Hand-over note after the customer visit

The customer is a small maker of cell-biology instruments that sells to university and biotech labs from its catalogue. It wants a benchtop automated single-cell picker and expects to sell 100 a year.

**The job.** The picker jets fluorocarbon into a culture dish, which divides the medium into 16 x 16 chambers at 1.9 mm pitch. It seeds each chamber with 200 nL of cell suspension. After a look under the microscope it moves chosen cells to a 96-well plate or to tubes. The chamber walls are liquid, so a loaded dish must not be shaken. Fluorocarbon must never get into a well.

**Labware it must take, all loaded at once**
- one ANSI/SLAS plate: 127.76 x 85.48 x 14.4 mm, 6.8 mm wells at 9 mm pitch
- one "60 mm" dish: 52.4 mm at the base, 54.4 at the rim, 14 high
- four 1.5 mL tubes, 10.8 mm in diameter
- two 6 mL reservoirs, 30 x 16.5 mm at the rim

**Targets**
- Doses set in steps of 25 nL or finer.
- A dish back from the microscope sits within 0.2 mm of where it was.
- The plate's medium stays under 10 °C for 10 minutes in a 22 °C room. Labs have a -20 °C freezer.
- It works in a biosafety cabinet: at most 240 wide, 330 deep and 340 mm high (loose tubing and plugs apart), and 6.5 kg, so one person can lift it in.
- Supply: 24 V DC, 50 W.
- The front stays open for gloved hands. No moving part may press a finger with more than 50 N.
- Users wipe it with ethanol, run it without a computer, and change whatever touches cells themselves.

**Cost.** US$4,000 to build, labour included. At this volume there is little money for tooling.

The designer's answer:

**1. What the work asks for**

The forces are small and the reach is large. In depth, the tips must go from the rear tubes to the front row of wells, 126.8 mm. In width, the wells alone span 99 mm. The loads are some 8 N of labware and cold block on the bed, a finger in the way, and a blocked needle.

**2. Liquid walls: the bed stands still**

A bed that slides under a fixed head is the usual layout. It would shake the dish at every move. It is also too deep: 149 mm of labware in its seats, 127 mm of travel and 72 mm for pumps and electronics make 348 mm against 330. So the bed is fixed and a gantry carries the head over it.

- Travel is 127 mm in Y, 110 in X and 64 in Z.
- The gantry's legs pass through a slot on each side of the deck and stand on a yoke beneath. The yoke dips to pass 2 mm under the hanging tubes.
- Cross beam and legs are one milled 6061 piece, so there is no joint between them to lean. Each leg is only 2.5 to 3.7 mm thick where it passes the deck. At a 37 N stall the portal sways about 37 x 32.5³ / (12 x 70,000 x 66) = 0.02 mm.
- Two 9 mm ball guides carry Y, one 9 mm guide X and one 7 mm guide Z. The X rail is 140 mm long for 110 of travel plus a 28.9 block; the Z rail is 87 for 64 plus 22.5.

**3. Lead screws without encoders**

Catalogue steppers with their own 2 mm lead screws move 10 µm a full step. Belts would need a brake in Z; encoders would spend money that the cost aim needs elsewhere.

| Axis | Needs | Has, running | Stall |
|---|---|---|---|
| Y | about 1.1 kg at 1 m/s²: 1.1 N plus drag | 20 N | 37 N |
| X | about 0.4 kg: 0.4 N plus drag | 20 N | 37 N |
| Z | 0.8 N weight plus 1.5 N needle slip | 14 N | 24 N |

Fixed resistors set 0.4 A a phase, which keeps the stall forces low. The motors' bearings take the thrust; small ball bearings steady the free ends of the X and Y screws.

**4. Two liquids, one lift**

Fluorocarbon and cells get separate needles, 4.8 mm apart. If both went down together with one on a well's centre, the other would strike the wall, which lies 3.4 to 5.6 mm from that centre. A second Z drive would solve this, but adds a motor, a guide and a driver to the cost.

Instead each needle is bonded into a nylon shuttle that slides in the holder. A small servo swings a catch onto one shuttle, and the Z drive moves the holder past it. The cell needle comes down 35.2 mm this way, the jet needle 26.2 mm. Spring plungers hold each setting. In the deepest wash the parked needle still clears the tube's rim by 1.1 mm.

A touch switch beside the dish proves each change. It trips at 0.5 N, below the 1.5 N or so at which a shuttle slips.

**5. Nanolitres without a burst line**

Each pump is a glass syringe with 60 mm of stroke on a 1 mm lead screw. The cell syringe has a 2.3 mm bore: 4.15 mm² x 5 µm = 21 nL a full step. The jet syringe holds 1 mL.

At 0.5 A a phase a pump would press with 66 N at a stall, 16 N more than a finger may get. So its resistors set 0.3 A: (0.027 - 0.010) Nm x 2π x 0.3 / 0.001 m = 32 N, or 43 N if the screws are 40% efficient and not 30%. In the cell syringe 32 N is still 32 / 4.15 = 7.7 MPa. So a strain gauge on each pusher stops the pump at 5 N above normal drag, which is 1.2 MPa there and 0.3 MPa in the jet syringe. The pumps stand upright in the rear corners, with the syringes outside where users can change them.

A failed gauge could burst a glass barrel beside the user, so each barrel stands in a clear polycarbonate guard with a 1.5 mm wall. Even 1 mL of air in the jet syringe stores only 0.1 J x ln 20 = 0.3 J at a stall. The guard's roof is clamped between the syringe's steel hub and the holder, so it stays up when the glass breaks. The lowest 10 mm of the barrel, which never hold pressure, are left bare to turn the syringe by, and the guard comes off with it.

**6. A dish that leaves and returns**

The dish is pushed through a silicone O-ring into an acetal ring and travels with it. The ring has 0.06 mm of play on its seat, and its slot has 0.06 mm over a pin 27.6 mm out. At the grid's corner that adds up to about 0.03 + 0.06 x 21.5 / 27.6 = 0.08 mm either way, or 0.15 mm from one extreme to the other.

**7. Cold wells without power**

A Peltier cooler needs a fan and a share of the 50 W. A 0.53 kg aluminium core from the freezer needs neither. It slides by a dovetail under an aluminium plate frame.

- Without losses, core, frame and filled plate would meet at (472 x -20 + 428 x 22) / 900 = 0 °C.
- If the plate stood on its skirt, 2.4 mm of air would lie under the wells: 0.026 / 0.0024 = 11 W/m²K, against 133 through the wells' floors. So the wells stand on a raised pad and the skirt hangs 0.5 mm free.
- The frame stands on four phenolic insulators, clear of the deck.

**8. Cables, stop and tubes**

Two flat ribbons roll in channels under the deck, and one climbs each leg. The Z ribbon rolls again inside the gantry. PTFE tubes run along the side walls in clips and hang in free loops to the needles. A touch display in the hood replaces the computer. The latching button keeps the motor supply on only while its contact is closed, so a broken wire also stops the motors.

**Making 100 a year**

- Guide seats, deck, plate frame, clamp, cold core, gantry, head and pump blocks: milled 6061. Each rail lies against a milled shoulder, so it needs no alignment jig.
- Casing, bulkhead, pump plates, ceiling and gantry cover: laser-cut 5052, bent or rolled where needed.
- Hood, rear cover and cold block shell: PA12 printed from powder, painted. Moulds would have to be repaid by 100 sets a year. The holes for screws into their inserts are wide, because printed sizes scatter.
- Dish seat, dish ring and tube clips: turned acetal. Syringe guards: turned polycarbonate, vapour-polished. Shuttles: milled PA6. The head's splash sheet and the needle catch: laser-cut stainless steel.
- Bought: steppers with screws and nuts, guides, bearings, bushes, syringes and fittings, display, servo, switches, gauges and fasteners.

**Assembly and service**

1. Fit feet, Y guides, yoke, Y drive and front beam to the base plate.
2. Build X drive, Z stage and needle holder on the cross plate. Stand it on the yoke's dowels and screw it on from below.
3. Lower this chassis into the casing; add the bulkhead.
4. Slide in the deck from the front. Fit pumps and main board from the rear.
5. Add hood, tube clips and rear cover, then plate frame and cold block, and the clamp last.

To change a needle, lower the holder 45 mm and lift the shuttle out with needle and tube. Four screws free the rear cover.

**Check against the brief**

- Labware and reach: met on nominal sizes. The rear tubes and the front well row together leave only 0.2 mm of Y travel, but a centred tip has 3.4 - 0.65 = 2.75 mm to the well's wall, which covers tolerances. Two of the four tubes must hold ethanol for washing; whether two for cells are enough is a question to the customer.
- Open front: met, the bay is 155 mm high between deck and hood.
- No fluorocarbon in wells: to be tested. The jet needle stays above the wells, though a drop could fall from it unless its pump draws back first, and the cell needle works among the fluorocarbon walls in the dish. Fluorocarbon sinks in ethanol to where the cell needle dips, so each needle has a wash tube of its own, which leaves two for cells. The cell needle still brings some into its tube from the dish, so the test must span many washes and show how often that ethanol has to be changed.
- Still dish: the bed is fixed, so no move carries the dish; vibration from the motors is to be tested.
- Dose step: met at the cell syringe, 21 nL against 25; accuracy to be tested.
- Dish return: not shown yet. Nominal sizes give 0.15 mm of the 0.2, but 0.02 mm more play on both seat and pin would use up the rest. The tolerances of ring, seat, slot and pin must be worked out, and it must be tested that the dish does not turn or shift in its O-ring.
- Under 10 °C for 10 minutes: to be tested. I estimate about 8 °C at the coldest and some 14 minutes under 10. Plates with unusually high wells stand on their skirts and cool more slowly.
- Size: met, 203 x 298 x 303 mm within 240 x 330 x 340.
- Mass: 5.4 kg by estimate; to be weighed.
- Supply: met, about 24 x 0.6 + 5 x 1.5 = 22 W of the 50.
- Finger force: open. The sums give 37 N in X and Y, 24 N in Z, and 32 N at the pumps even if a gauge fails, but this rests on assumed screw friction and is to be measured. Without the 0.010 Nm of drag, X, Y and the pumps would reach 51 N; if they pass 50 N, their resistors must set less current. Running, a pump has (0.018 - 0.010) Nm x 2π x 0.3 / 0.001 m = 15 N; whether the plungers move on that without lost steps must be tried too.
- Ethanol wiping: to be tested on the painted covers and on the clamped polycarbonate guards. The bay light's diffuser is acrylic, which ethanol can craze through the ceiling's slot; it needs another material, such as glass.
- No computer; needles with their tubes, and syringes, changed by the user: met.
- Cost: not costed. Parts at 100 a year and labour must be priced against the US$4,000 before release. One Z drive, open-loop steppers and printed covers serve it.

Weak spots still open, to be put to the customer: short of a stall, lost steps show only at the home sensors or the touch switch; the guides have only their own wipers against spills; and a push of roughly 28 N square to the top of the screen, without the cold block, may lift the front feet, though a touch takes less than 5 N.

There is no relief valve, so a failed gauge can still burst a glass syringe inside its guard. The guard is open below; what drops out there must be tried with a syringe burst on purpose. If glass gets out, each line needs a relief valve.

design.py (build123d, millimetres) builds the pieces and their assembly, and ends with product, the parts list, where each made piece names the folder of its shop programs. Its other words: bodies: what moves as one, the first standing still; joins: how the copies of a body hold; joints: a tree, each at 0 in the pose drawn; holds_by: the pair that keeps a setting, or hand, or load; couples: gears, screws, belts and cables; cables: drawn only; order: each copy with the way it comes from, and how far; show: about six seconds of the product at work; carries: the load of its use; yearly: how many are made in a year; spec: the ratings, loads, sizes and flows of such a product; drives: what moves each axis; tools: tool points with their payload; unit: two parts of one bought reducer or screw. Part 1 of 4:

FILE: design.py
"""Single-cell picker: a gantry carries two syringe-fed needles over a dish and a 96-well plate.

x to the right, y to the rear from the skirt's face, z up from the bench. Pieces of the head are built about
its centre line, pieces of a pump about its lead screw, round pieces about their own axis.
"""
import math
from functools import cache
from typing import NamedTuple

from build123d import *


RIGHT, LEFT, BACK, FORTH, UP, DOWN = (1, 0, 0), (-1, 0, 0), (0, 1, 0), (0, -1, 0), (0, 0, 1), (0, 0, -1)
SIDES = (-1, 1)

# Stock sheet
SHEET, THICK_SHEET, HOOP_SHEET, THIN_SHEET, SHIM = 3.04, 4.76, 1.9, 1.52, 0.91

# Body shell
HALF = 94.5
INNER = HALF - SHEET
BEND_R = 3.8
LEG_Z = 3
FRONT_HALF, CORNER_ANGLE = 63.5, 30
CORNER_Y = (HALF - FRONT_HALF) * math.tan(math.radians(CORNER_ANGLE))
ARCH_Z, ARCH_R, ARCH_Y, ARCH_HALF, FRONT_ARCH_Z = 24, 10, (33, 147), 50, 20
SILL_Z, SILL_Y, THROAT_Y, THROAT_Z, BAY_TOP = 52, 85, 111.5, 112, 208.5
WALL_NOSE_Y, WALL_KNEE, WALL_TOP, NOTCH_Y = 15.5, (65.5, 280.5), 284, 156
REAR_TAB_Z, REAR_TAB_X = ((LEG_Z, 63), (183, 238)), 78
FLOOR_TAB_Y, FLOOR_TAB_X = (50, 140), 77

# Base plate, bulkhead and feet
BASE_Z, BASE_TOP, BASE_HALF, BASE_FRONT = 20, 25, 87.5, 5
BULK_Y, BULK_HALF, BULK_TOP, BULK_ARCH_Z = 160, 87.5, 283, 45.8
BULK_BACK = BULK_Y + THICK_SHEET
SHELL_BACK = BULK_BACK + SHEET
FOOT_D, FOOT_EDGE, PAD_H = 15, 0.4, 3
FEET = [(s * x, y) for s in SIDES for x, y in ((73, 31), (58, 213))]
LEAD_NOTCH_W, LEAD_NOTCH_Z = 14, 269

# Shoulders and dowels that locate the guides and the gantry
SHOULDER_H, SHOULDER_PLAY = 1, 0.03
DOWEL_D, DOWEL_L, DOWEL_TIGHT_D, DOWEL_FREE_D = 2.5, 8, 2.48, 2.52

# Deck and what stands on it
DECK_Z, DECK_TOP, DECK_HALF, DECK_FRONT, DECK_FRONT_HALF = 46.5, 53.5, 86, -3.5, 68
EAR_X, EAR_Y, EAR_BEVEL, EAR_R, SLOT_END = 98, (13.5, 28), 3, 4, 15
DISH_AT, DISH_Z, DISH_D, DISH_BASE_D, DISH_H, DISH_FLOOR = (0, 55.5), 58.5, 54.4, 52.4, 14, 1
GRID, GRID_PITCH, CHAMBER_W, CHAMBER_H = 16, 1.9, 1.8, 0.15
RING_D, RING_BORE, RING_MOUTH_D, RING_LEAD_IN, RING_Z = 58, 50, 53.6, 0.5, (54.5, 62.5)
O_RING_BORE, O_RING_CORD, O_GROOVE_D, O_GROOVE_Z = 52, 1.5, 55.1, (59.2, 61.2)  # squeezed 18%, and 8 to 28% on a dish that is 0.3 off size
DISH_SEAT_D, DISH_SEAT_TOP_D, SEAT_LAND_Z, SPIGOT_D, SPIGOT_L, SEAT_SCREW_SUNK = RING_BORE - 0.06, 48.4, 55.5, 12, 1.5, 0.2
KEY_R, KEY_ANGLE, KEY_TOP, KEY_ROOF, KEY_SLOT = 27.6, -140, 56, 56.7, DOWEL_D + 0.06
KEY_AT = (DISH_AT[0] + KEY_R * math.cos(math.radians(KEY_ANGLE)), DISH_AT[1] + KEY_R * math.sin(math.radians(KEY_ANGLE)))
DECK_WEB = 2.5
TUBES = [(-40, 38), (-40, 58), (-40, 78), (40, 78)]
TUBE_D, TUBE_RIM_Z, TUBE_DEPTH, TUBE_SEAT_D, TUBE_SEAT_FIT = 10.8, 70.5, 35.8, 15.5, 14
CAP_HINGE, CAP_D, CAP_TAB, CAP_T = (9.5, 1.4), 12, 2.5, 1
TROUGHS, TROUGH_L, TROUGH_W, TROUGH_Z, TROUGH_TOP, TROUGH_FLOOR = [(46, 43), (46, 61)], 30, 16.5, 50.5, 70, 1
POST_AT, POST_D, POST_HEAD_D, POST_HEAD_H, POST_TOP = (-24, 78), 5, 6, 3, 74
POST_SHANK_D, POST_FOOT_Z, POST_STEM_D, POST_STEM_L, POST_TRAVEL = 4, 49, 2, 6, 0.7
CAP_RAIL_X, CAP_RAIL_Y, CAP_RAIL_Z, CAP_RAIL_D, CAP_RAIL_R, CAP_RAIL_FOOT = 61.5, (31, 96), 62, 2, 4, 47.5

# Microplate to ANSI/SLAS 1 to 4, and its frame
PLATE_L, PLATE_W, PLATE_H, PLATE_FLANGE, PLATE_BEVEL, WELL_PITCH = 127.76, 85.48, 14.4, 2.4, 6, 9
WELL_D, WELL_DEPTH, WELL_FILL, WELL_GRID = 6.8, 10.8, 7, (12, 8)
WELL_RISE = 2.4  # from the skirt's edge to the wells' undersides: 1 at least by ANSI/SLAS 2, 2.3 to 2.6 on flat-bottomed plates
PLATE_Y, PLATE_Z, PLATE_PLAY, NEST_R = -17.3, 60, 0.5, 1.5
PLATE_X = -PLATE_PLAY / 2  # the clamp pushes it against the nest's left wall
COLD_PAD, COLD_PAD_TOP = (108, 72), PLATE_Z + WELL_RISE  # the wells stand on it
NEST_Z = PLATE_Z - 0.5  # the nest's floor clears the skirt
RING_GAP, RING_NOTCH_W = 0.6, 20  # the frame clears the dish ring
FRAME_GAP, SPACER_D, SPACER_H = 2, 8, 3  # the chilled frame stands clear of the deck on four insulators
FRAME_X, FRAME_Y, FRAME_Z, FRAME_TOP = (-66.5, 78.5), (-63, 27.2), 44, COLD_PAD_TOP
LEDGE_X, LEDGE_Z = 67, 55
FRAME_LIP = DECK_FRONT - 1.5
FINGER_ROOMS, FINGER_Z, FINGER_R = [((-43.5, 43.5), (-72, -59)), ((-78, -65.5), (-43, 8))], 57, 3.3
DOVETAIL_X, DOVETAIL_HALF, DOVETAIL_TOP, DOVETAIL_ANGLE, DOVETAIL_PLAY = 3.5, 62.8, 51.5, 76, 0.1
CORE_LEAD_IN = (1.5, 6)
CLAMP_AT, CLAMP_R, CLAMP_Y, CLAMP_TIP, CLAMP_TOP = (79.5, 63.5), 4.5, (-52, -45.5), 62.6, 65.5
RAMP_ANGLE, RAMP_DROP, WAVE_T, WAVE_GAP = 60, 1.5, 0.5, 0.85
KNUCKLE_Y, LUG_Y, LUG_TOP, PIVOT_D = (-58, CLAMP_Y[0] - WAVE_GAP), (FRAME_Y[0], -40), 58.5, 4

# Cooling block
BLOCK_X, BLOCK_Y, BLOCK_Z, BLOCK_R, BLOCK_WALL = (-70.5, 79), (-64, -2.5), (0.5, 43), 3.5, 2.5
CORE_Y, CORE_L, CORE_W, CORE_Z = (-62.5, FRAME_LIP), 118, 48, 19  # inside the shell
CORE_MID = sum(BLOCK_Y) / 2
MAGNETS, MAGNET_D, MAGNET_H = [(DOVETAIL_X + s * 40, CORE_MID) for s in SIDES], 6, 3
BUFFERS, BUFFER_D = [(DOVETAIL_X + s * 45, BLOCK_Y[1], 32) for s in SIDES], 8

# Hood
FACE_Y, FACE_LEAN, FACE_HALF, FACE_WALL, HOOD_WALL = -0.9, 29, 71.5, 3.4, 2
BROW_Z, HOOD_REAR_Z = 303.5, 293.5
CHEEK_Y, CHEEK_KNEE, CHEEK_REAR_Z, HOOD_R = 12, (63, 283.5), 288, 5
TRAY_Z, TRAY_FRONT, TRAY_REAR, TRAY_DRAFT, TRAY_BLEND = 294.3, (58.5, 76), (74, 172), 25, 3
SKIRT_X = (89.2, 91.2)
GLASS_L, GLASS_W, GLASS_R, GLASS_T, GLASS_UP, TAPE_T = 136.5, 93, 7, 1.5, 51, 0.5
SCREEN_L, SCREEN_W, TFT_L, TFT_W, TFT_T = 108, 64.8, 120.7, 75.8, 5
BUTTON_Y, BUTTON_D, BEZEL_D = 115, 19, 22.5
CLIPS, CLIP_TURNS = [(131, 275), (77, 261), (31, 219)], (50, 40, 10)
CLIP_D, CLIP_H, CLIP_EDGE, CLIP_FLOOR, CLIP_SLOT, CLIP_SLOT_DEPTH = 12.5, 6, 0.8, 2, 1.5, 2.2
CLIP_NOTCH_W, CLIP_NOTCH_AT, CLIP_NOTCH_H = 4, 4.6, 4.2
REEL_D, REEL_H, REEL_HUB_D, REEL_GROOVE, REEL_DIMPLE = 35, 5.5, 26, 2, (20, 1)
INSERT_D, INSERT_L, BOSS_D = 4, 5, 9
CEILING_TOP = BAY_TOP + THIN_SHEET
LIGHT_Y, LIGHT_SLOT, DIFFUSER = 62, (110, 7), (120, 14, 2)
LIGHT_BOARD, DISPLAY_BOARD, DISPLAY_BOARD_Y, BOARD_T = (156, 20), (80, 50), 118, 1.6
DISPLAY_STANDOFF, LIGHT_STANDOFF = 8, 20

# Rear cover
COVER_Y, COVER_HALF, COVER_TAPER_Y, COVER_BACK_HALF, COVER_WALL = (SHELL_BACK + 0.2, 232), 79, 200, 66, 1.8
COVER_TOP = ((COVER_Y[0], HOOD_REAR_Z), (187, 293), (COVER_Y[1], 272))
JACK_AT, USB_AT = (-32, 62), (32, 62)
MAIN_BOARD, MAIN_BOARD_Z, MAIN_STANDOFF = (62, 160), 168, 12
MAIN_SOCKETS = {"supply": (12, -73), "usb": (-10, -73), "y": (26, -55), "x": (-26, -55), "z": (-26, -22), "cell pump": (26, 22), "jet pump": (-26, 22), "hood": (0, 74),
                "post": (26, -41), "cell gauge": (18, 1), "jet gauge": (-18, 1)}
DISPLAY_SOCKETS, LIGHT_SOCKET = {"main": (0, 20), "screen": (27, 0), "button": (-27, 7), "light": (-27, -7)}, (65, 0)

# Lead screw drives
NEMA11, NEMA11_L, NEMA11_HOLES, NEMA11_PILOT, SCREW_D, JOURNAL_D = 28.2, 32, 23, 22, 5, 3
NEMA8, NEMA8_HOLES, NEMA8_PILOT, Z_SCREW_D = 20.3, 16, 15, 3.5
NUT_D, NUT_PITCH, Z_NUT_D, Z_NUT_PITCH = 8, 12.5, 6, 10
NUT_FLOAT = 0.2  # each nut centres itself on its screw before it is tightened
BEARING_D, BEARING_W, BEARING_SEAT_D = 8, 3, 8.02  # MR83
SENSOR_W, SENSOR_L, SENSOR_T, FIN_T = 10, 16, 5, 1.6
TRAVEL_LEAD, PUMP_LEAD, TRAVEL_AMPS, PUMP_AMPS = 2, 1, 0.4, 0.3

# Y axis
Y_TRAVEL, Y_RAIL_X, Y_RAIL_Y, Y_BLOCK_Y, Y_SCREW_Z = 127, 62, (12, 187), 163, 39.5
YOKE_Y, YOKE_Z, YOKE_LANE_Z, YOKE_PAD_Z, YOKE_TOP, YOKE_BOSS = (147, 177), 26.5, 31.5, 40.5, 45, (10, 165)
YOKE_END_Y, YOKE_SEAT_X, YOKE_SEAT_Z = 159, 76, 37.5
Y_BRACKET_Y, Y_BRACKET_HALF, BEAM_Y, Y_SHOULDER_X, Y_SENSOR_X = (183, 190), 21, (11.5, 19.5), 50, -30

# Gantry
HOOP_HALF, HOOP_TOP, HOOP_R, HOOP_Y, HOOP_HEM = 90.5, 129, 16, (113, YOKE_END_Y), 55
HOOP_INNER, HOOP_UNDER = HOOP_HALF - HOOP_SHEET, HOOP_TOP - HOOP_SHEET
TUNNEL_Z, FACE_T = 85, 7
FACE_POCKET_HALF, FACE_POCKET_Z = 81, (TUNNEL_Z + 3, 121)
LEG_FOOT_X, LEG_FOOT_TOP, LEG_NECK_X, LEG_REBATE_X, LEG_TOP, LEG_WEB_X = YOKE_SEAT_X + 1, 44, 86.8, 88, 76.5, 71
LEG_DOWELS = [(s * 88, 155.5, YOKE_SEAT_Z) for s in SIDES]
# X axis
X_HALF_TRAVEL, HEAD_X, X_BLOCK_OFF = 55, -55, -18.5
CROSS_Y, X_RAIL_X, X_SCREW_Y, X_SCREW_Z = (153, YOKE_END_Y), (-88.3, 51.7), 134.5, 99
X_BRACKET_X, X_LUG_L, X_LUG_Y, X_LUG_H, X_END_X = (53, 56), 7, 145.5, 7.4, (-88.4, -83.9)
CARRIAGE_HALF, CARRIAGE_Y, CARRIAGE_TOP, SOLE_Z, GROOVE_Z = 8, (125.5, 143), 119, (77, 84), 81.5

# Head
MIRROR_Y, HEAD_HALF, MIRROR_EAR, MIRROR_TOP, HEAD_TOP = 87, 22.5, 26.5, 207, 206
MIRROR_BACK = MIRROR_Y + THIN_SHEET
Z_RANGE = (-63, 1)
Z_PLATE_Y, Z_PLATE_TOP, Z_MOTOR_Z, Z_SCREW_L, LEAD_X = (106, 112), 172, 177, 82, -5
Z_RAIL_X, Z_RAIL_Z, Z_BLOCK_Z, Z_SCREW_AT, Z_SENSOR_X = -12.5, (84.5, 171.5), 159, (4.5, 101.5), 17.5
SLIDER_Y, SLIDER_Z, SLIDER_POST_X, SLIDER_POST_BACK = (89.5, 98), (148.5, 168.5), 23.2, 101
WING_HALF, WING_Y, WING_Z, WING_TOP = 30, (82, 85), (158.5, 184.5), 189.5
GUIDE_HALF, GUIDE_Y, GUIDE_Z, GUIDE_BLEND, WINDOW_HALF, WINDOW_Z = 10, 73, (136.5, 200), 1.5, 6.4, 145
NEEDLE_X, NEEDLE_Y, NEEDLE_D, NEEDLE_BORE, NEEDLE_R, NEEDLE_LEG = 2.4, 78, 0.8, 0.3, 1.5, 13.5
CELL_NEEDLE_Z, JET_NEEDLE_Z, DRAWN_LEG_Z, SLEEVE_D, SLEEVE_BORE, SLEEVE_L = (129.5, 182), (132.5, 173), 146.8, 1.3, 0.73, 3
SLIT_Y, SLIT_X, SLIT_Z, SLIT_R = (76.35, 79.65), 0.7, 142, 14
# PTFE tube 1/16 inch. The cell line has a 0.3 bore, and with needle and fittings holds 53 of its syringe's 249 microlitres; the jet line has 0.76, and holds a quarter of its 1 mL
HOSE_D, ADAPTER_BORE = 1.59, 0.5
FERRULE_D, FERRULE_X, FERRULE_NECK, FERRULE_SQUEEZE = 2, (10.3, 15.8), 1.2, 0.06

# Shuttles that carry the needles by their dry ends; heights are from the needle's leg
SHUTTLE_T, SHUTTLE_R, SHUTTLE_LEAD_IN, BRIDGE_Z, SHOE_TOP, NEEDLE_GROOVE = 3.2, 1.1, 0.5, (-1.3, 1.7), 18, 0.9
HEEL_RUN_OUT = 1.2  # the lead-in under the shoe ends in a cone of this radius, short of the nose
NOSE_W, NOSE_Z, NOSE_BEVEL = 3, -10.3, 1
RIB_X, RIB_W, RIB_BACK, RIB_SLOT, TAPPET_Z, TAPPET_BACK = 7.5, 2, 84.8, 2.1, (3, 7), 86.6
VEE_W, VEE_FRONT, VEE_PLAY = 3.5, 76, 0.03  # a shuttle's nose seats in the vee; the bare needle passes 0.9 clear of everything
SHUTTLE_Y = (NEEDLE_Y - SHUTTLE_T / 2, NEEDLE_Y + SHUTTLE_T / 2)
DETENT_D, DETENT_L, DETENT_PIN_D, DETENT_OUT = 3, 5, 1.6, 0.5  # a sprung acetal pin inside each brass screw
DETENTS = [(s * x, z) for x, z in ((NEEDLE_X, 140.5), (RIB_X, 187)) for s in SIDES]
DETENT_NOSE_Y = SHUTTLE_Y[0] - DETENT_OUT

# The catch that holds a shuttle while Z moves, and its servo
CATCH_AT, CATCH_SWING, CATCH_T, CATCH_BACK, CATCH_HUB_W, CATCH_SHANK = (-13.5, 197.5), 4.5, 1.21, 86.7, 6, 4
FORK_Z, FORK_PLAY, FORK_ROOT_PLAY, FORK_REACH, FORK_FLARE, FORK_TOOTH = 147.5, 0.5, 0.2, 1.7, 1.2, 1.4
SERVO_W, SERVO_L, SERVO_DEPTH, SERVO_OFF, SERVO_HOLES, SERVO_EAR_T, SERVO_SPACER = 8, 20, 20, 6, 24.5, 2.5, 6
HORN_W, HORN_ARM, HORN_T, SERVO_SHAFT_D = 5, 4.5, 3, 4
SERVO_Y, SERVO_Z = CATCH_BACK + HORN_T + 0.3, CATCH_AT[1] - SERVO_OFF

# Leads
RIBBON_PITCH, RIBBON_T, RIBBON_R, RIBBON_PAD, RIBBON_TAPE = 0.635, 0.7, 2.4, (5, 10, 1), (5, 20, 0.25)
LANE_X, LANE_W, LANE_FRONT, LANE_TOP, YOKE_ANCHOR_Y = 14, 7, 22, DECK_TOP - DECK_WEB, 163
LEG_RIBBON_Y, LEG_TAPE_Z, X_RIBBON_Y = 149.75, 57, 118

# Syringe pumps
PUMP_X, PUMP_Y, STROKE = 53.5, 182.5, 60
SYRINGE_X, SYRINGE_Y, PORT_D = 93, 178, 6.35  # ports 1/4-28 UNF
PUMP_FRONT = SHELL_BACK - PUMP_Y
SHAFT_X, SHAFT_D, SHAFT_Z, BUSH_D, BUSH_SEAT_D, BUSH_L = 15.5, 4, (62, 162), 8, 8.03, 23
PUMP_HALF, PUMP_FOOT_Z, PUMP_FOOT_BACK, PUMP_TOP_Z, PUSHER_Z = 20.5, (61, 71), 10.5, (157, 164), (78, 90)
PUMP_PLATE_X = (32.5, 94)
ARM_NECK_Y, ARM_SLOT_Y = (PUMP_FRONT + 0.5, PUMP_FRONT + 4.5), SHELL_BACK + 5.2
HOLDER_D, HOLDER_Z, HOLDER_X, HOLDER_EDGE = 17, (254, 273), 80, 0.8
BARREL_Z, CELL_BARREL, JET_BARREL = (169.5, 248), (7, 2.3), (8, 4.6)  # outside and bore: 250 microlitres and 1 mL
GUARD_D, GUARD_BORE, GUARD_HOLE, GUARD_ROOF, GUARD_LOW = 12, 9, 6.6, 1, 180  # below it the barrel is bare, to turn the syringe by
TICKS, TICKS_LONG, TICK_W, TICK_L, TICK_DEPTH, SCALE_TURN = 25, 5, 0.25, (2, 3.5), 0.1, 50
GAUGE, GAUGE_X = (6, 3.6, 0.4), 23.5  # a strain gauge on each pusher's neck


class Guide(NamedTuple):
    """A miniature ball guide, to its catalogue sizes; screws end 0.5 short of the depth of its hardened block's threads."""
    rail_w: float
    rail_h: float
    under_head: float
    pitch: float
    screw: float
    block_w: float
    block_l: float
    height: float
    across: float
    along: float
    depth: float


MGN9H = Guide(9, 6.5, 3, 20, 3, 20, 39.9, 10, 15, 16, 3)
MGN9C = Guide(9, 6.5, 3, 20, 3, 20, 28.9, 10, 15, 10, 3)
MGN7C = Guide(7, 4.8, 2.5, 15, 2, 17, 22.5, 8, 12, 8, 2.5)


class Screws(NamedTuple):
    """Like screws: the way they are driven, the thickness they pass before their thread, and where their heads seat."""
    spec: str
    way: tuple
    grip: float
    at: list

    @property
    def d(self):
        return float(self.spec.split("M")[1].split("x")[0])

    @property
    def length(self):
        return float(self.spec.split("x")[1])


def level(z):
    """Sketch plane at height z: x, y. It extrudes upward."""
    return Plane.XY.offset(z)


def flank(x):
    """Sketch plane at x: y, z. It extrudes to the right."""
    return Plane.YZ.offset(x)


def front(y):
    """Sketch plane at y: x, z. It extrudes to the front."""
    return Plane.XZ.offset(-y)


def seat(origin, normal, along):
    """A place whose z is normal and whose y is along."""
    return Plane(origin, x_dir=Vector(along).cross(Vector(normal)), z_dir=normal)


def aim(origin, way):
    """The place of a screw or tool that is driven that way."""
    return Plane(origin, z_dir=-Vector(way)).location


def pattern(place, across, along, z):
    """The corners of a rectangle at height z of a place."""
    return [tuple(place.from_local_coords((i * across / 2, j * along / 2, z))) for i in SIDES for j in (SIDES if along else (0,))]


def rail_holes(guide, length):
    count = int((length - 10) // guide.pitch) + 1
    return [(length - (count - 1) * guide.pitch) / 2 + k * guide.pitch for k in range(count)]


def screws_in(spec, place, grip, at):
    return Screws(spec, tuple(-place.z_dir), grip, at)


def rail_screws(spec, guide, places, ends, used):
    holes = rail_holes(guide, ends[1] - ends[0])
    return screws_in(spec, places[0], guide.under_head, [tuple(p.from_local_coords((0, holes[k], guide.under_head))) for p in places for k in used])


def block_screws(spec, guide, places, grip):
    return screws_in(spec, places[0], grip, [q for p in places for q in pattern(p, guide.across, guide.along, guide.height + grip)])


def sensor_screws(place):
    return screws_in("ISO4762 M2x8", place, SENSOR_T, pattern(place, 5.5, 0, SENSOR_T))


def drive_screws(spec, place, across, along, grip):
    """Screws that go toward a motor's face or a nut's flange."""
    return Screws(spec, tuple(place.z_dir), grip, pattern(place, across, along, -grip))


# Places of the bought units
Y_RAILS = [seat((s * Y_RAIL_X, Y_RAIL_Y[0], BASE_TOP), UP, BACK) for s in SIDES]
Y_BLOCKS = [seat((s * Y_RAIL_X, Y_BLOCK_Y, BASE_TOP), UP, BACK) for s in SIDES]
Y_MOTOR = seat((0, Y_BRACKET_Y[1], Y_SCREW_Z), BACK, UP)
Y_NUT = seat((0, YOKE_Y[1], Y_SCREW_Z), BACK, UP)
Y_BEARING = seat((0, BEAM_Y[1] - BEARING_W, Y_SCREW_Z), BACK, UP)
Y_SENSOR = seat((Y_SENSOR_X, 193, BASE_TOP), UP, FORTH)
X_RAIL = seat((X_RAIL_X[0], CROSS_Y[0], X_SCREW_Z), FORTH, RIGHT)
X_MOTOR = seat((X_BRACKET_X[1], X_SCREW_Y, X_SCREW_Z), RIGHT, UP)
X_BEARING = seat((X_END_X[1] - BEARING_W, X_SCREW_Y, X_SCREW_Z), RIGHT, UP)
X_SENSOR = seat((-75.5, CROSS_Y[0], CARRIAGE_TOP + SHIM / 2), FORTH, RIGHT)
HEAD = Pos(HEAD_X, 0, 0)
X_BLOCK = seat((X_BLOCK_OFF, CROSS_Y[0], X_SCREW_Z), FORTH, RIGHT)
X_NUT = seat((X_BLOCK_OFF + CARRIAGE_HALF, X_SCREW_Y, X_SCREW_Z), RIGHT, UP)
Z_RAIL = seat((Z_RAIL_X, Z_PLATE_Y[0], Z_RAIL_Z[0]), FORTH, UP)
Z_BLOCK = seat((Z_RAIL_X, Z_PLATE_Y[0], Z_BLOCK_Z), FORTH, UP)
Z_MOTOR = seat((*Z_SCREW_AT, Z_MOTOR_Z), UP, BACK)
Z_NUT = seat((*Z_SCREW_AT, SLIDER_Z[1]), UP, BACK)
Z_SENSOR = seat((Z_SENSOR_X, Z_PLATE_Y[0], 162), FORTH, DOWN)
PUMPS = [Pos(s * PUMP_X, PUMP_Y, 0) for s in SIDES]
PUMP_MOTOR = seat((0, 0, PUMP_TOP_Z[1]), UP, BACK)
PUMP_NUT = seat((0, 0, PUSHER_Z[1]), UP, RIGHT)
PUMP_BEARING = seat((0, 0, PUMP_FOOT_Z[1] - BEARING_W), UP, BACK)
PUMP_SENSOR = seat((0, PUMP_FOOT_BACK, 67.5), BACK, UP)
SYRINGES = [Pos(s * SYRINGE_X, SYRINGE_Y, 0) for s in SIDES]
LEAN = math.radians(FACE_LEAN)
FACE = seat((0, FACE_Y + GLASS_UP * math.sin(LEAN), BAY_TOP + GLASS_UP * math.cos(LEAN)), (0, -math.cos(LEAN), math.sin(LEAN)), (0, math.sin(LEAN), math.cos(LEAN)))
MAIN_BOARD_AT = seat((0, BULK_Y + MAIN_STANDOFF, MAIN_BOARD_Z), BACK, UP)
DISPLAY_BOARD_AT = seat((0, DISPLAY_BOARD_Y, BAY_TOP + DISPLAY_STANDOFF), UP, BACK)
LIGHT_BOARD_AT = seat((0, LIGHT_Y, BAY_TOP + LIGHT_STANDOFF + BOARD_T), DOWN, BACK)  # its lamps look down
MAIN_BOARD_HOLES = [(s * (MAIN_BOARD[0] / 2 - 4.5), v * (MAIN_BOARD[1] / 2 - 4.5)) for s in SIDES for v in (-1, 0, 1)]
DISPLAY_BOARD_HOLES = [(s * (DISPLAY_BOARD[0] / 2 - 4.5), v * (DISPLAY_BOARD[1] / 2 - 4.5)) for s in SIDES for v in SIDES]
LIGHT_BOARD_HOLES = [(s * (LIGHT_BOARD[0] / 2 - 4.5), 0) for s in SIDES]

# Screws of the frame
FOOT_SCREWS = Screws("ISO10642 M4x10", DOWN, BASE_TOP - BASE_Z, [(x, y, BASE_TOP) for x, y in FEET])
FLOOR_TAB_SCREWS = Screws("ISO7380 M3x8", UP, SHEET, [(s * 82, y, BASE_Z - SHEET) for s in SIDES for y in (62, 128)])
REAR_TAB_SCREWS = Screws("ISO7380 M3x8", FORTH, SHEET, [(s * 83, SHELL_BACK, z) for s in SIDES for z in (32, 57, 192, 229)])
BEAM_SCREWS = Screws("ISO4762 M3x12", UP, BASE_TOP - BASE_Z, [(s * 42, sum(BEAM_Y) / 2, BASE_Z) for s in SIDES])
DECK_FRONT_SCREWS = Screws("ISO10642 M3x12", DOWN, DECK_TOP - DECK_Z, [(s * 26, sum(BEAM_Y) / 2, DECK_TOP) for s in SIDES])
DECK_REAR_SCREWS = Screws("ISO4762 M3x14", FORTH, SHELL_BACK - BULK_Y, [(s * x, SHELL_BACK, 50) for s in SIDES for x in (40, 67)])
FRAME_SCREWS = Screws("ISO10642 M3x12", DOWN, NEST_Z - DECK_TOP - FRAME_GAP + SPACER_H, [(s * 59, y, NEST_Z) for s in SIDES for y in (2, 20.5)])
SEAT_SCREW = Screws("ISO10642 M3x12", DOWN, DISH_Z - SEAT_SCREW_SUNK - DECK_TOP + SPIGOT_L + 0.5, [(*DISH_AT, DISH_Z - SEAT_SCREW_SUNK)])
LUG_SCREWS = Screws("ISO4762 M2.5x10", UP, 6.5, [(72, y, LEDGE_Z - 6.5) for y in (LUG_Y[0] + 3.3, LUG_Y[1] - 3.3)])
CORE_SCREWS = Screws("ISO7380 M3x10", UP, 4, [(DOVETAIL_X + s * 40, CORE_MID, CORE_Z - 4) for s in SIDES])
CLIP_SCREWS = [Screws("ISO7380 M3x10", (-s, 0, 0), CLIP_FLOOR + SHEET, [(s * (HALF + CLIP_FLOOR), y, z) for y, z in CLIPS]) for s in SIDES]
CEILING_SCREWS = Screws("ISO7380 M3x6", UP, THIN_SHEET, [(s * 83, y, BAY_TOP) for s in SIDES for y in (45, 148)])
COVER_TOP_SCREWS = Screws("ISO4762 M3x10", FORTH, 5.5, [(s * 24, BULK_BACK + 5.5, 256) for s in SIDES])
COVER_FOOT_SCREWS = Screws("ISO7380 M3x10", UP, BASE_TOP - BASE_Z, [(s * 48, 221, BASE_Z) for s in SIDES])
MAIN_BOARD_SCREWS, DISPLAY_BOARD_SCREWS = (
    screws_in("ISO7380 M3x6", place, BOARD_T, [tuple(place.from_local_coords((*h, BOARD_T))) for h in holes])
    for place, holes in ((MAIN_BOARD_AT, MAIN_BOARD_HOLES), (DISPLAY_BOARD_AT, DISPLAY_BOARD_HOLES)))
LIGHT_BOARD_SCREWS = Screws("ISO7380 M3x6", DOWN, BOARD_T, [tuple(LIGHT_BOARD_AT.from_local_coords(h)) for h in LIGHT_BOARD_HOLES])
# Screws of the Y axis and the gantry
Y_RAIL_SCREWS = rail_screws("ISO4762 M3x8", MGN9H, Y_RAILS, Y_RAIL_Y, (0, 2, 4, 6, 8))
YOKE_SCREWS = block_screws("ISO4762 M3x8", MGN9H, Y_BLOCKS, YOKE_PAD_Z - BASE_TOP - MGN9H.height)
Y_MOTOR_SCREWS = drive_screws("ISO4762 M2.5x10", Y_MOTOR, NEMA11_HOLES, NEMA11_HOLES, Y_BRACKET_Y[1] - Y_BRACKET_Y[0])
Y_NUT_SCREWS = drive_screws("ISO4762 M2x16", Y_NUT, NUT_PITCH, 0, YOKE_Y[1] - YOKE_BOSS[1])
Y_BRACKET_SCREWS = Screws("ISO4762 M3x12", UP, BASE_TOP - BASE_Z, [(s * 17, sum(Y_BRACKET_Y) / 2, BASE_Z) for s in SIDES])
Y_SENSOR_SCREWS = sensor_screws(Y_SENSOR)
LEG_SCREWS = Screws("ISO4762 M4x12", UP, 6, [(s * 81.5, (YOKE_Y[0] + YOKE_END_Y) / 2, YOKE_SEAT_Z - 6) for s in SIDES])
CROSS_SCREWS, FACE_SCREWS = ([Screws("ISO10642 M2x6", (-s, 0, 0), HOOP_SHEET, [(s * HOOP_HALF, y, z) for z in (91, 105)]) for s in SIDES] for y in (155.5, 117))
X_RAIL_SCREWS = rail_screws("ISO4762 M3x8", MGN9C, [X_RAIL], X_RAIL_X, (0, 2, 4, 6))
X_MOTOR_SCREWS = drive_screws("ISO7380 M2.5x6", X_MOTOR, NEMA11_HOLES, NEMA11_HOLES, X_BRACKET_X[1] - X_BRACKET_X[0])
X_BRACKET_SCREWS = Screws("ISO10642 M2.5x10", FORTH, CROSS_Y[1] - CROSS_Y[0], [(X_BRACKET_X[0] + X_LUG_L / 2, CROSS_Y[1], X_SCREW_Z + s * (NEMA11 + 1 + X_LUG_H) / 2) for s in SIDES])
X_END_SCREWS = Screws("ISO10642 M2.5x10", FORTH, CROSS_Y[1] - CROSS_Y[0], [(x, CROSS_Y[1], 82.5) for x in (-83, -75.5)])
X_SENSOR_SCREWS = sensor_screws(X_SENSOR)
# Screws of the head
CARRIAGE_SCREWS = block_screws("ISO4762 M3x20", MGN9C, [X_BLOCK], CARRIAGE_Y[1] - CARRIAGE_Y[0])
X_NUT_SCREWS = drive_screws("ISO4762 M2x20", X_NUT, NUT_PITCH, 0, 2 * CARRIAGE_HALF)
FLAG_SCREWS = Screws("ISO4762 M2x5", DOWN, SHIM, [(X_BLOCK_OFF + s * 4, 138, CARRIAGE_TOP + SHIM) for s in SIDES])
Z_PLATE_SCREWS = Screws("ISO10642 M3x12", UP, SOLE_Z[1] - SOLE_Z[0], [(s * 18.5, sum(Z_PLATE_Y) / 2, SOLE_Z[0]) for s in SIDES])
Z_TOP_SCREWS = Screws("ISO4762 M2.5x10", DOWN, Z_MOTOR_Z - Z_PLATE_TOP, [(s * 18.5, sum(Z_PLATE_Y) / 2, Z_MOTOR_Z) for s in SIDES])
Z_RAIL_SCREWS = rail_screws("ISO4762 M2x6", MGN7C, [Z_RAIL], Z_RAIL_Z, (0, 2, 3, 5))
SLIDER_SCREWS = block_screws("ISO4762 M2x8", MGN7C, [Z_BLOCK], 6)
Z_MOTOR_SCREWS = drive_screws("ISO4762 M2x5", Z_MOTOR, NEMA8_HOLES, NEMA8_HOLES, 3)
Z_NUT_SCREWS = drive_screws("ISO4762 M1.6x12", Z_NUT, Z_NUT_PITCH, 0, 9.5)
Z_SENSOR_SCREWS = sensor_screws(Z_SENSOR)
MIRROR_FOOT_SCREWS = Screws("ISO7045 M2x5", BACK, THIN_SHEET, [(s * 23, MIRROR_Y, sum(SOLE_Z) / 2) for s in SIDES])
MIRROR_TOP_SCREWS = Screws("ISO7045 M2x5", BACK, THIN_SHEET, [(s * 19, MIRROR_Y, (Z_PLATE_TOP + Z_MOTOR_Z) / 2) for s in SIDES])
WING_SCREWS = Screws("ISO7045 M2x8", BACK, WING_Y[1] - WING_Y[0], [(s * 26.5, WING_Y[0], z) for s in SIDES for z in (161.5, 177.5)])
DETENT_THREADS = Screws(f"M{DETENT_D}x{SLIT_Y[0] - GUIDE_Y + 0.35:.1f}", BACK, 0, [(x, GUIDE_Y, z) for x, z in DETENTS])
# Screws of the catch
SERVO_SCREWS = Screws("ISO4762 M2x10", FORTH, SERVO_SPACER + SERVO_EAR_T, [(CATCH_AT[0], MIRROR_BACK + SERVO_SPACER + SERVO_EAR_T, SERVO_Z + s * SERVO_HOLES / 2) for s in SIDES])
CATCH_SCREWS = Screws("ISO7045 M2x4", BACK, CATCH_T, [(CATCH_AT[0], CATCH_BACK - CATCH_T, CATCH_AT[1] - arm) for arm in (0, HORN_ARM)])
# Screws of a pump
PUMP_MOTOR_SCREWS = drive_screws("ISO4762 M2.5x10", PUMP_MOTOR, NEMA11_HOLES, NEMA11_HOLES, PUMP_TOP_Z[1] - PUMP_TOP_Z[0])
PUMP_NUT_SCREWS = drive_screws("ISO4762 M2x16", PUMP_NUT, NUT_PITCH, 0, PUSHER_Z[1] - PUSHER_Z[0])
PUMP_TOP_SCREWS, PUMP_FOOT_SCREWS = (Screws("ISO10642 M3x10", BACK, SHEET, [(s * 16.5, PUMP_FRONT - SHEET, sum(z) / 2) for s in SIDES]) for z in (PUMP_TOP_Z, PUMP_FOOT_Z))
SHAFT_SCREWS = Screws("ISO4026 M3x6", FORTH, 0, [(s * SHAFT_X, SHAFT_D / 2 + 6, sum(PUMP_FOOT_Z) / 2) for s in SIDES])
PUMP_SENSOR_SCREWS = sensor_screws(PUMP_SENSOR)
HOLDER_SCREWS = [Screws("ISO10642 M3x10", BACK, SHEET, [(s * 84.5, BULK_BACK, sum(HOLDER_Z) / 2 + dz) for dz in (-5, 5)]) for s in SIDES]
PUMP_PLATE_SCREWS = [Screws("ISO4762 M3x8", FORTH, SHEET, [(s * x, SHELL_BACK, z) for x, z in ((40, 207), (40, 275), (70, 275))]) for s in SIDES]

PITCH = {1.6: 0.35, 2: 0.4, 2.5: 0.45, 3: 0.5, 4: 0.7, PORT_D: 0.907}
CLEARANCE = {1.6: 1.8, 2: 2.2, 2.5: 2.8, 3: 3.4, 4: 4.5}
WIDE_HOLE = 4  # for M3 into a printed piece, whose sizes scatter
COUNTERBORE = {2: 4.3, 2.5: 5, 3: 6.5, 4: 8}
COUNTERSUNK = 2.24  # ISO 10642: head over thread
STANDOFF_D = 4.2
DRILL_POINT = 0.3  # of the diameter


# ---------------------------------------------------------------- features

def outline(*corners, mode=Mode.ADD):
    """Adds a polygon to the sketch; a corner's third number is its radius."""
    face = Face(Wire.make_polygon([c[:2] for c in corners]))
    for x, y, radius in (c for c in corners if len(c) > 2):
        face = face.fillet_2d(radius, [face.vertices().sort_by_distance((x, y, 0))[0]])
    add(face if face.normal_at().Z > 0 else -face, mode=mode)


def both_sides(*corners):
    """The corners of a right half, and their mirror images."""
    return (*corners, *((-c[0], *c[1:]) for c in reversed(corners)))


def window(u, v, radius=0, mode=Mode.ADD):
    """Adds a rectangle between two pairs of limits to the sketch."""
    outline(*((a, b, radius) if radius else (a, b) for a, b in ((u[0], v[0]), (u[1], v[0]), (u[1], v[1]), (u[0], v[1]))), mode=mode)


def about(middle, size):
    return middle - size / 2, middle + size / 2


def size(limits):
    return limits[1] - limits[0]


def block(x, y, z, mode=Mode.ADD):
    """A box between three pairs of limits."""
    with Locations((sum(x) / 2, sum(y) / 2, sum(z) / 2)):
        Box(abs(size(x)), abs(size(y)), abs(size(z)), mode=mode)


def spun(*profile):
    """A body of revolution about z, from (radius, z) corners."""
    return Solid.revolve(Face(Wire.make_polygon([(r, 0, z) for r, z in profile])), 360, Axis.Z)


def sink(points, way, *profile, mode=Mode.SUBTRACT):
    """Cuts a round form at each point, from (diameter, depth) steps."""
    tool = spun((0, -profile[0][1]), *((d / 2, -depth) for d, depth in profile if d), (0, -profile[-1][1]))
    add([tool.moved(aim(p, way)) for p in points], mode=mode)


def holes(points, way, d, depth):
    sink(points, way, (d, 0), (d, depth))


def bosses(points, way, d, height):
    sink(points, way, (d, 0), (d, height), mode=Mode.ADD)


def clear_holes(screws, sunk=0):
    """Clearance holes, countersunk for countersunk screws, or counterbored so deep."""
    d, head = CLEARANCE[screws.d], COUNTERSUNK * screws.d
    if screws.spec.startswith("ISO10642"):
        mouth = [(head, 0), (d, (head - d) / 2)]
    else:
        mouth = [(COUNTERBORE[screws.d], -sunk), (COUNTERBORE[screws.d], 0), (d, 0)] if sunk else [(d, 0)]
    sink(screws.at, screws.way, *mouth, (d, screws.grip))


def wide_holes(screws):
    holes(screws.at, screws.way, WIDE_HOLE, screws.grip)


def thread_starts(screws):
    return [tuple(Vector(p) + Vector(screws.way) * screws.grip) for p in screws.at]


def tap_depths(screws):
    """How deep a blind thread is tapped and drilled."""
    lead = 1.5 * PITCH[screws.d]
    tap = round(screws.length - screws.grip + lead + 0.05, 1)
    return tap, round(tap + lead + 0.1, 1)


def tapped_holes(screws, through=None):
    """Threads through that thickness, or blind ones with room for the tap's lead and the drill's point."""
    d = screws.d
    if through:
        return holes(thread_starts(screws), screws.way, d, through)
    pilot, (tap, drill) = d - PITCH[d], tap_depths(screws)
    sink(thread_starts(screws), screws.way, (d, 0), (d, tap), (pilot, tap), (pilot, drill), (0, drill + DRILL_POINT * pilot))


def bearing_seat(place, wall):
    """A seat for a ball bearing, and a bore behind it that clears the inner ring."""
    mouth = [tuple(place.from_local_coords((0, 0, BEARING_W)))]
    sink(mouth, tuple(-place.z_dir), (BEARING_SEAT_D + 0.6, 0), (BEARING_SEAT_D, 0.3), (BEARING_SEAT_D, BEARING_W), (6.5, BEARING_W), (6.5, wall))


def fit_holes(points, way, d, depth):
    """Holes with a lead-in."""
    sink(points, way, (d + 0.6, 0), (d, 0.3), (d, depth))


def moved(screws, place):
    return screws._replace(at=[tuple((place * Pos(p)).position) for p in screws.at])


# ---------------------------------------------------------------- frame

OUTER_R = BEND_R + SHEET
CORNER_TANGENT = CORNER_Y + OUTER_R * math.tan(math.radians(90 - CORNER_ANGLE) / 2)
REAR_TANGENT = SHELL_BACK - OUTER_R
FLOOR_TANGENT = BASE_Z + BEND_R


def wall_corners():
    """The flat of a side wall in y and z, from the top of its front bend round to the foot of it."""
    (low, low_top), (high, high_top) = REAR_TAB_Z
    return [(CORNER_TANGENT, DECK_Z), (EAR_Y[1] + 0.5, DECK_Z), (EAR_Y[1] + 0.5, SILL_Z, 1), (SILL_Y, SILL_Z, 35), (THROAT_Y, THROAT_Z, 150), (THROAT_Y, BAY_TOP, 26),
            (WALL_NOSE_Y, BAY_TOP, 1), (*WALL_KNEE, 4), (NOTCH_Y, WALL_TOP, 1), (NOTCH_Y, high_top, 2), (REAR_TANGENT, high_top), (REAR_TANGENT, high), (NOTCH_Y, high, 4),
            (NOTCH_Y, low_top, 2), (REAR_TANGENT, low_top), (REAR_TANGENT, low), (ARCH_Y[1], low, 2), (ARCH_Y[1], ARCH_Z, 2), (FLOOR_TAB_Y[1], ARCH_Z), (FLOOR_TAB_Y[1], FLOOR_TANGENT),
            (FLOOR_TAB_Y[0], FLOOR_TANGENT), (FLOOR_TAB_Y[0], ARCH_Z), (ARCH_Y[0], ARCH_Z, ARCH_R), (ARCH_Y[0], LEG_Z, 2), (CORNER_TANGENT, LEG_Z)]

def make_body_shell():
    """Both side walls and the skirt, folded from one blank."""
    inset_front = SHEET * math.tan(math.radians(CORNER_ANGLE) / 2)
    inset_side = SHEET * math.tan(math.radians(90 - CORNER_ANGLE) / 2)
    with BuildPart() as shell:
        with BuildSketch(flank(INNER)):
            outline(*wall_corners())
        extrude(amount=SHEET)
        with BuildSketch(level(LEG_Z)):
            outline((0, 0), (FRONT_HALF, 0, OUTER_R), (HALF, CORNER_Y, OUTER_R), (HALF, ARCH_Y[0] - 3), (INNER, ARCH_Y[0] - 3),
                    (INNER, CORNER_Y + inset_side, BEND_R), (FRONT_HALF - inset_front, SHEET, BEND_R), (0, SHEET))
            window((0, HALF), (CORNER_TANGENT, ARCH_Y[0]), mode=Mode.SUBTRACT)
        extrude(amount=DECK_Z - LEG_Z)
        for low, high in REAR_TAB_Z:
            with BuildSketch(level(low)):
                outline((HALF, REAR_TANGENT - 1), (HALF, SHELL_BACK, OUTER_R), (REAR_TAB_X, SHELL_BACK), (REAR_TAB_X, BULK_BACK), (INNER, BULK_BACK, BEND_R), (INNER, REAR_TANGENT - 1))
            extrude(amount=high - low)
        with BuildSketch(front(FLOOR_TAB_Y[1])):
            outline((HALF, FLOOR_TANGENT + 1), (HALF, BASE_Z - SHEET, OUTER_R), (FLOOR_TAB_X, BASE_Z - SHEET), (FLOOR_TAB_X, BASE_Z), (INNER, BASE_Z, BEND_R), (INNER, FLOOR_TANGENT + 1))
        extrude(amount=size(FLOOR_TAB_Y))
        mirror(about=Plane.YZ)
        with BuildSketch(front(SHEET)):
            outline(*both_sides((ARCH_HALF, LEG_Z), (ARCH_HALF, FRONT_ARCH_Z, ARCH_R)))
        extrude(amount=SHEET, mode=Mode.SUBTRACT)
        clear_holes(FLOOR_TAB_SCREWS)
        clear_holes(REAR_TAB_SCREWS)
        for screws in CLIP_SCREWS:
            wide_holes(screws)
    return shell.part


def make_base_plate():
    """Each Y rail is pushed against a shoulder; the same ribs centre the front beam, and three lands the motor's bracket."""
    inside, beside = COVER_HALF - COVER_WALL - 0.5, Y_BRACKET_HALF + SHOULDER_PLAY
    with BuildPart() as plate:
        with BuildSketch(level(BASE_Z)):
            outline(*both_sides((FRONT_HALF - 3, BASE_FRONT, 4), (BASE_HALF, CORNER_Y + 3, 4), (BASE_HALF, BULK_BACK - 1.2, 2), (inside, BULK_BACK - 1.2, 3.5),
                                (inside, COVER_TAPER_Y - 1, 4), (COVER_BACK_HALF - 3, COVER_Y[1] - COVER_WALL - 0.5, 4)))
        extrude(amount=BASE_TOP - BASE_Z)
        with BuildSketch(level(BASE_TOP)):
            window((Y_SHOULDER_X, Y_RAIL_X - MGN9H.rail_w / 2), (BEAM_Y[0], Y_RAIL_Y[1]), 1)
            window((beside, beside + 3), (Y_BRACKET_Y[1] - 4, Y_BRACKET_Y[1] + 2), 1)
            mirror(about=Plane.YZ)
            window(about(0, NEMA11 / 2), (Y_BRACKET_Y[0] - 4, Y_BRACKET_Y[0]), 1)
        extrude(amount=SHOULDER_H)
        with BuildSketch(level(BASE_TOP)):  # a drip tray under the tubes
            window((-47, 47), (26, 174), 8)
        extrude(amount=-3, mode=Mode.SUBTRACT)
        for screws in (FOOT_SCREWS, BEAM_SCREWS, Y_BRACKET_SCREWS):
            clear_holes(screws)
        wide_holes(COVER_FOOT_SCREWS)
        holes([(x, y, BASE_Z) for x, y, _ in LEG_SCREWS.at], UP, COUNTERBORE[LEG_SCREWS.d], BASE_TOP - BASE_Z)  # the leg screws go in through these
        for screws in (FLOOR_TAB_SCREWS, Y_RAIL_SCREWS, Y_SENSOR_SCREWS):
            tapped_holes(screws, BASE_TOP - BASE_Z)
    return plate.part


def make_foot_post():
    height = BASE_Z - PAD_H
    with BuildPart() as post:
        Cylinder(FOOT_D / 2, height, align=(Align.CENTER, Align.CENTER, Align.MIN))
        chamfer(post.edges().filter_by(GeomType.CIRCLE), FOOT_EDGE)
        tapped_holes(FOOT_SCREWS._replace(at=[(0, 0, height + FOOT_SCREWS.grip)]))
    return post.part


def make_bulkhead():
    """The bay's rear wall; the yoke runs back through its arch."""
    with BuildPart() as wall:
        with BuildSketch(front(BULK_BACK)):
            outline(*both_sides((75, BULK_ARCH_Z, 2), (75, BASE_TOP, 1), (BULK_HALF, BASE_TOP, 1), (BULK_HALF, BULK_TOP, 2)))
            window(about(0, LEAD_NOTCH_W), (LEAD_NOTCH_Z - LEAD_NOTCH_W / 2, BULK_TOP + LEAD_NOTCH_W), 6, Mode.SUBTRACT)  # the hood's lead drops in from above
            for s in SIDES:
                window(about(s * LANE_X, LANE_W + 2), (BULK_ARCH_Z - 5, LANE_TOP + 1), 2, Mode.SUBTRACT)  # for the ribbons
                window(about(s * 55.5, 41), (216, 266), 6, Mode.SUBTRACT)
        extrude(amount=THICK_SHEET)
        clear_holes(DECK_REAR_SCREWS)
        for screws in (REAR_TAB_SCREWS, COVER_TOP_SCREWS, *PUMP_PLATE_SCREWS):
            tapped_holes(screws, THICK_SHEET)
        holes([(x, BULK_Y, z) for x, _, z in MAIN_BOARD_SCREWS.at], BACK, STANDOFF_D, THICK_SHEET)
    return wall.part


def make_deck():
    slot, thickness = INNER - 0.2, DECK_TOP - DECK_Z
    with BuildPart() as deck:
        with BuildSketch(level(DECK_Z)):
            outline(*both_sides((DECK_FRONT_HALF, DECK_FRONT, EAR_R), (EAR_X, EAR_Y[0], EAR_R), (EAR_X, EAR_Y[1], EAR_R), (slot, EAR_Y[1]), (slot, SLOT_END, 2.2),
                                (DECK_HALF, SLOT_END, 2.2), (DECK_HALF, BULK_Y)))
        extrude(amount=thickness)
        with BuildSketch(front(EAR_Y[1])):
            for s in SIDES:
                outline((s * (EAR_X - EAR_BEVEL), DECK_Z), (s * EAR_X, DECK_Z), (s * EAR_X, DECK_Z + EAR_BEVEL))
        extrude(amount=EAR_Y[1] - DECK_FRONT, mode=Mode.SUBTRACT)
        with BuildSketch(level(DECK_TOP)):
            with Locations(*TROUGHS):
                RectangleRounded(TROUGH_L - 1.6, TROUGH_W - 1.6, 2.5)
        extrude(amount=TROUGH_Z - DECK_TOP, mode=Mode.SUBTRACT)
        with BuildSketch(level(DECK_Z)):  # a pocket, and two channels that guide the rolling ribbons
            window((-79, 79), (102, 147), 8)
            for s in SIDES:
                window(about(s * LANE_X, LANE_W), (LANE_FRONT, BULK_Y + LANE_W), 3.3)
        extrude(amount=LANE_TOP - DECK_Z, mode=Mode.SUBTRACT)
        fit_holes([(*p, DECK_TOP) for p in TUBES], DOWN, TUBE_SEAT_FIT, thickness)
        fit_holes([(*POST_AT, DECK_TOP)], DOWN, POST_SHANK_D, thickness)
        fit_holes([(*KEY_AT, DECK_TOP)], DOWN, DOWEL_TIGHT_D, thickness)
        fit_holes([(*DISH_AT, DECK_TOP)], DOWN, SPIGOT_D, SPIGOT_L + 0.5)
        holes([(s * CAP_RAIL_X, y, DECK_TOP) for s in SIDES for y in CAP_RAIL_Y], DOWN, CAP_RAIL_D + 0.1, thickness)
        holes(thread_starts(FRAME_SCREWS), UP, SPACER_D + 0.1, SPACER_H)
        clear_holes(DECK_FRONT_SCREWS)
        tapped_holes(DECK_REAR_SCREWS)
        tapped_holes(FRAME_SCREWS, thickness)
        tapped_holes(SEAT_SCREW, thickness)
    return deck.part


def dish_seat_profile():
    """Radius and height above the deck; the dish stands on it. A taper leads the dish's ring onto a short land, which it leaves without jamming."""
    top, rim, spigot = DISH_Z - DECK_TOP, DISH_SEAT_D / 2, SPIGOT_D / 2 - 0.02
    return [(0, top), (DISH_SEAT_TOP_D / 2, top), (rim, SEAT_LAND_Z - DECK_TOP), (rim, 0), (spigot, 0), (spigot, -SPIGOT_L), (0, -SPIGOT_L)]


def make_dish_seat():
    head, bore = COUNTERSUNK * SEAT_SCREW.d + 2 * SEAT_SCREW_SUNK, CLEARANCE[SEAT_SCREW.d]
    with BuildPart() as disc:
        with BuildSketch(Plane.XZ):
            outline(*dish_seat_profile())
        revolve(axis=Axis.Z)
        sink([(0, 0, DISH_Z - DECK_TOP)], DOWN, (head, 0), (bore, (head - bore) / 2), (bore, DISH_Z - DECK_TOP + SPIGOT_L))
    return disc.part


def make_dish_ring():
    """The dish is pushed through an O-ring onto its shoulder, and takes it along to the microscope; its slot finds the deck's key pin, so the grid comes back as it left."""
    (low, top), mouth, root = RING_Z, RING_MOUTH_D / 2, O_GROOVE_D / 2
    with BuildPart() as ring:
        with BuildSketch(Plane.XZ):
            outline((RING_BORE / 2, low), (RING_D / 2, low), (RING_D / 2, top), (mouth + RING_LEAD_IN, top), (mouth, top - RING_LEAD_IN), (mouth, DISH_Z), (RING_BORE / 2, DISH_Z))
            window((mouth, root), O_GROOVE_Z, mode=Mode.SUBTRACT)
        revolve(axis=Axis.Z)
        block((0, RING_D), about(0, KEY_SLOT), (low, KEY_ROOF), Mode.SUBTRACT)
    return ring.part


def tube_seat_profile():
    """Radius and height above the deck; the shank is bonded, the bore takes a 1.5 mL tube."""
    shank, collar, bore, top, foot = TUBE_SEAT_FIT / 2 - 0.025, TUBE_SEAT_D / 2, TUBE_D / 2 + 0.1, TUBE_RIM_Z - DECK_TOP, DECK_Z - DECK_TOP + 0.5
    return [(bore, foot), (shank - 0.3, foot), (shank, foot + 0.3), (shank, 0), (collar, 0), (collar, top), (bore, top)]


def make_tube_seat():
    with BuildPart() as collar:
        with BuildSketch(Plane.XZ):
            outline(*tube_seat_profile())
        revolve(axis=Axis.Z)
    return collar.part


def make_cap_rail():
    """A staple of wire under which the tubes' open caps are tucked."""
    with BuildPart() as rail:
        with BuildLine() as path:
            FilletPolyline(*((0, y, z) for y, z in zip((CAP_RAIL_Y[0],) * 2 + (CAP_RAIL_Y[1],) * 2, (CAP_RAIL_FOOT, CAP_RAIL_Z, CAP_RAIL_Z, CAP_RAIL_FOOT))), radius=CAP_RAIL_R)
        with BuildSketch(Plane((0, CAP_RAIL_Y[0], CAP_RAIL_FOOT))):
            Circle(CAP_RAIL_D / 2)
        sweep(path=path.line)
    return rail.part


# ---------------------------------------------------------------- plate frame and cooling block

def dovetail(play, foot, narrower=0):
    """The dovetail's section in x and z, down to the height foot."""
    top, half = DOVETAIL_TOP - play, DOVETAIL_HALF - play - narrower
    neck = half - (top - foot) / math.tan(math.radians(DOVETAIL_ANGLE))
    return [(DOVETAIL_X + x, z) for x, z in both_sides((neck, foot), (half, top))]


def make_plate_frame(finger_slope=45):
    """It carries the block's cold to a pad on which the wells stand, and touches the deck nowhere. The plate's skirt hangs free, and a rim level with the pad locates it."""
    with BuildPart() as frame:
        with BuildSketch(level(FRAME_Z)):
            outline((FRAME_X[0], FRAME_Y[0], 1), (FRAME_X[1], FRAME_Y[0], 1), (FRAME_X[1], FRAME_LIP - 10, 1), (LEDGE_X, FRAME_LIP - 10, 3.5), (LEDGE_X, FRAME_Y[1], 1), (FRAME_X[0], FRAME_Y[1], 1))
            with Locations(DISH_AT):
                Circle(RING_D / 2 + RING_GAP, mode=Mode.SUBTRACT)
        extrude(amount=FRAME_TOP - FRAME_Z)
        block((LEDGE_X, FRAME_X[1]), FRAME_Y, (LEDGE_Z, FRAME_TOP), Mode.SUBTRACT)
        block(FRAME_X, (FRAME_LIP, FRAME_Y[1]), (FRAME_Z, DECK_TOP + FRAME_GAP), Mode.SUBTRACT)
        with BuildSketch(front(FRAME_LIP)):
            outline(*dovetail(0, FRAME_Z))
        extrude(amount=FRAME_LIP - FRAME_Y[0], mode=Mode.SUBTRACT)
        block((DOVETAIL_X, FRAME_X[1]), (FRAME_LIP - 10, FRAME_LIP), (FRAME_Z, DOVETAIL_TOP), Mode.SUBTRACT)  # the right-hand lip ends with the ledge
        with BuildSketch(level(NEST_Z)):  # the ANSI/SLAS footprint, whose corners may be as sharp as R1.58, and a gap for the clamp's ramp
            window(about(0, PLATE_L + PLATE_PLAY), about(PLATE_Y, PLATE_W + PLATE_PLAY), NEST_R)
            window((0, LEDGE_X), (CLAMP_Y[0] - 1, CLAMP_Y[1] + 1))
            window(about(DISH_AT[0], RING_NOTCH_W), (PLATE_Y, FRAME_Y[1]))
        extrude(amount=FRAME_TOP - NEST_Z, mode=Mode.SUBTRACT)
        with BuildSketch(Plane((0, PLATE_Y, NEST_Z))):
            RectangleRounded(*COLD_PAD, 4)
        extrude(amount=COLD_PAD_TOP - NEST_Z)
        for x, y in FINGER_ROOMS:  # room for a finger under the plate, at the front and on the left
            with BuildSketch(level(FINGER_Z)):
                window(x, y, FINGER_R)
            extrude(amount=FRAME_TOP - FINGER_Z, taper=-finger_slope, mode=Mode.SUBTRACT)
        holes([(*p, DOVETAIL_TOP) for p in MAGNETS], UP, MAGNET_D + 0.1, MAGNET_H + 0.1)
        clear_holes(FRAME_SCREWS)
        clear_holes(LUG_SCREWS, LUG_SCREWS.at[0][2] - FRAME_Z)
    return frame.part


def make_clamp_lug():
    x, z = CLAMP_AT
    with BuildPart() as lug:
        block((LEDGE_X + 0.2, FRAME_X[1]), LUG_Y, (LEDGE_Z, LUG_TOP))
        with BuildSketch(front(KNUCKLE_Y[1])) as knuckle:
            outline((x - CLAMP_R - 3, LEDGE_Z), (FRAME_X[1], LEDGE_Z), (FRAME_X[1], z), (x - CLAMP_R, z), (x - CLAMP_R, LUG_TOP, 2.2), (x - CLAMP_R - 3, LUG_TOP))
            with Locations(CLAMP_AT):
                Circle(CLAMP_R)
            fillet(knuckle.vertices().sort_by_distance((FRAME_X[1], z - CLAMP_R, 0))[0], 2.2)
        extrude(amount=size(KNUCKLE_Y))
        fit_holes([(x, KNUCKLE_Y[0], z)], BACK, PIVOT_D, size(KNUCKLE_Y))
        tapped_holes(LUG_SCREWS, LUG_TOP - LEDGE_Z)
    return lug.part
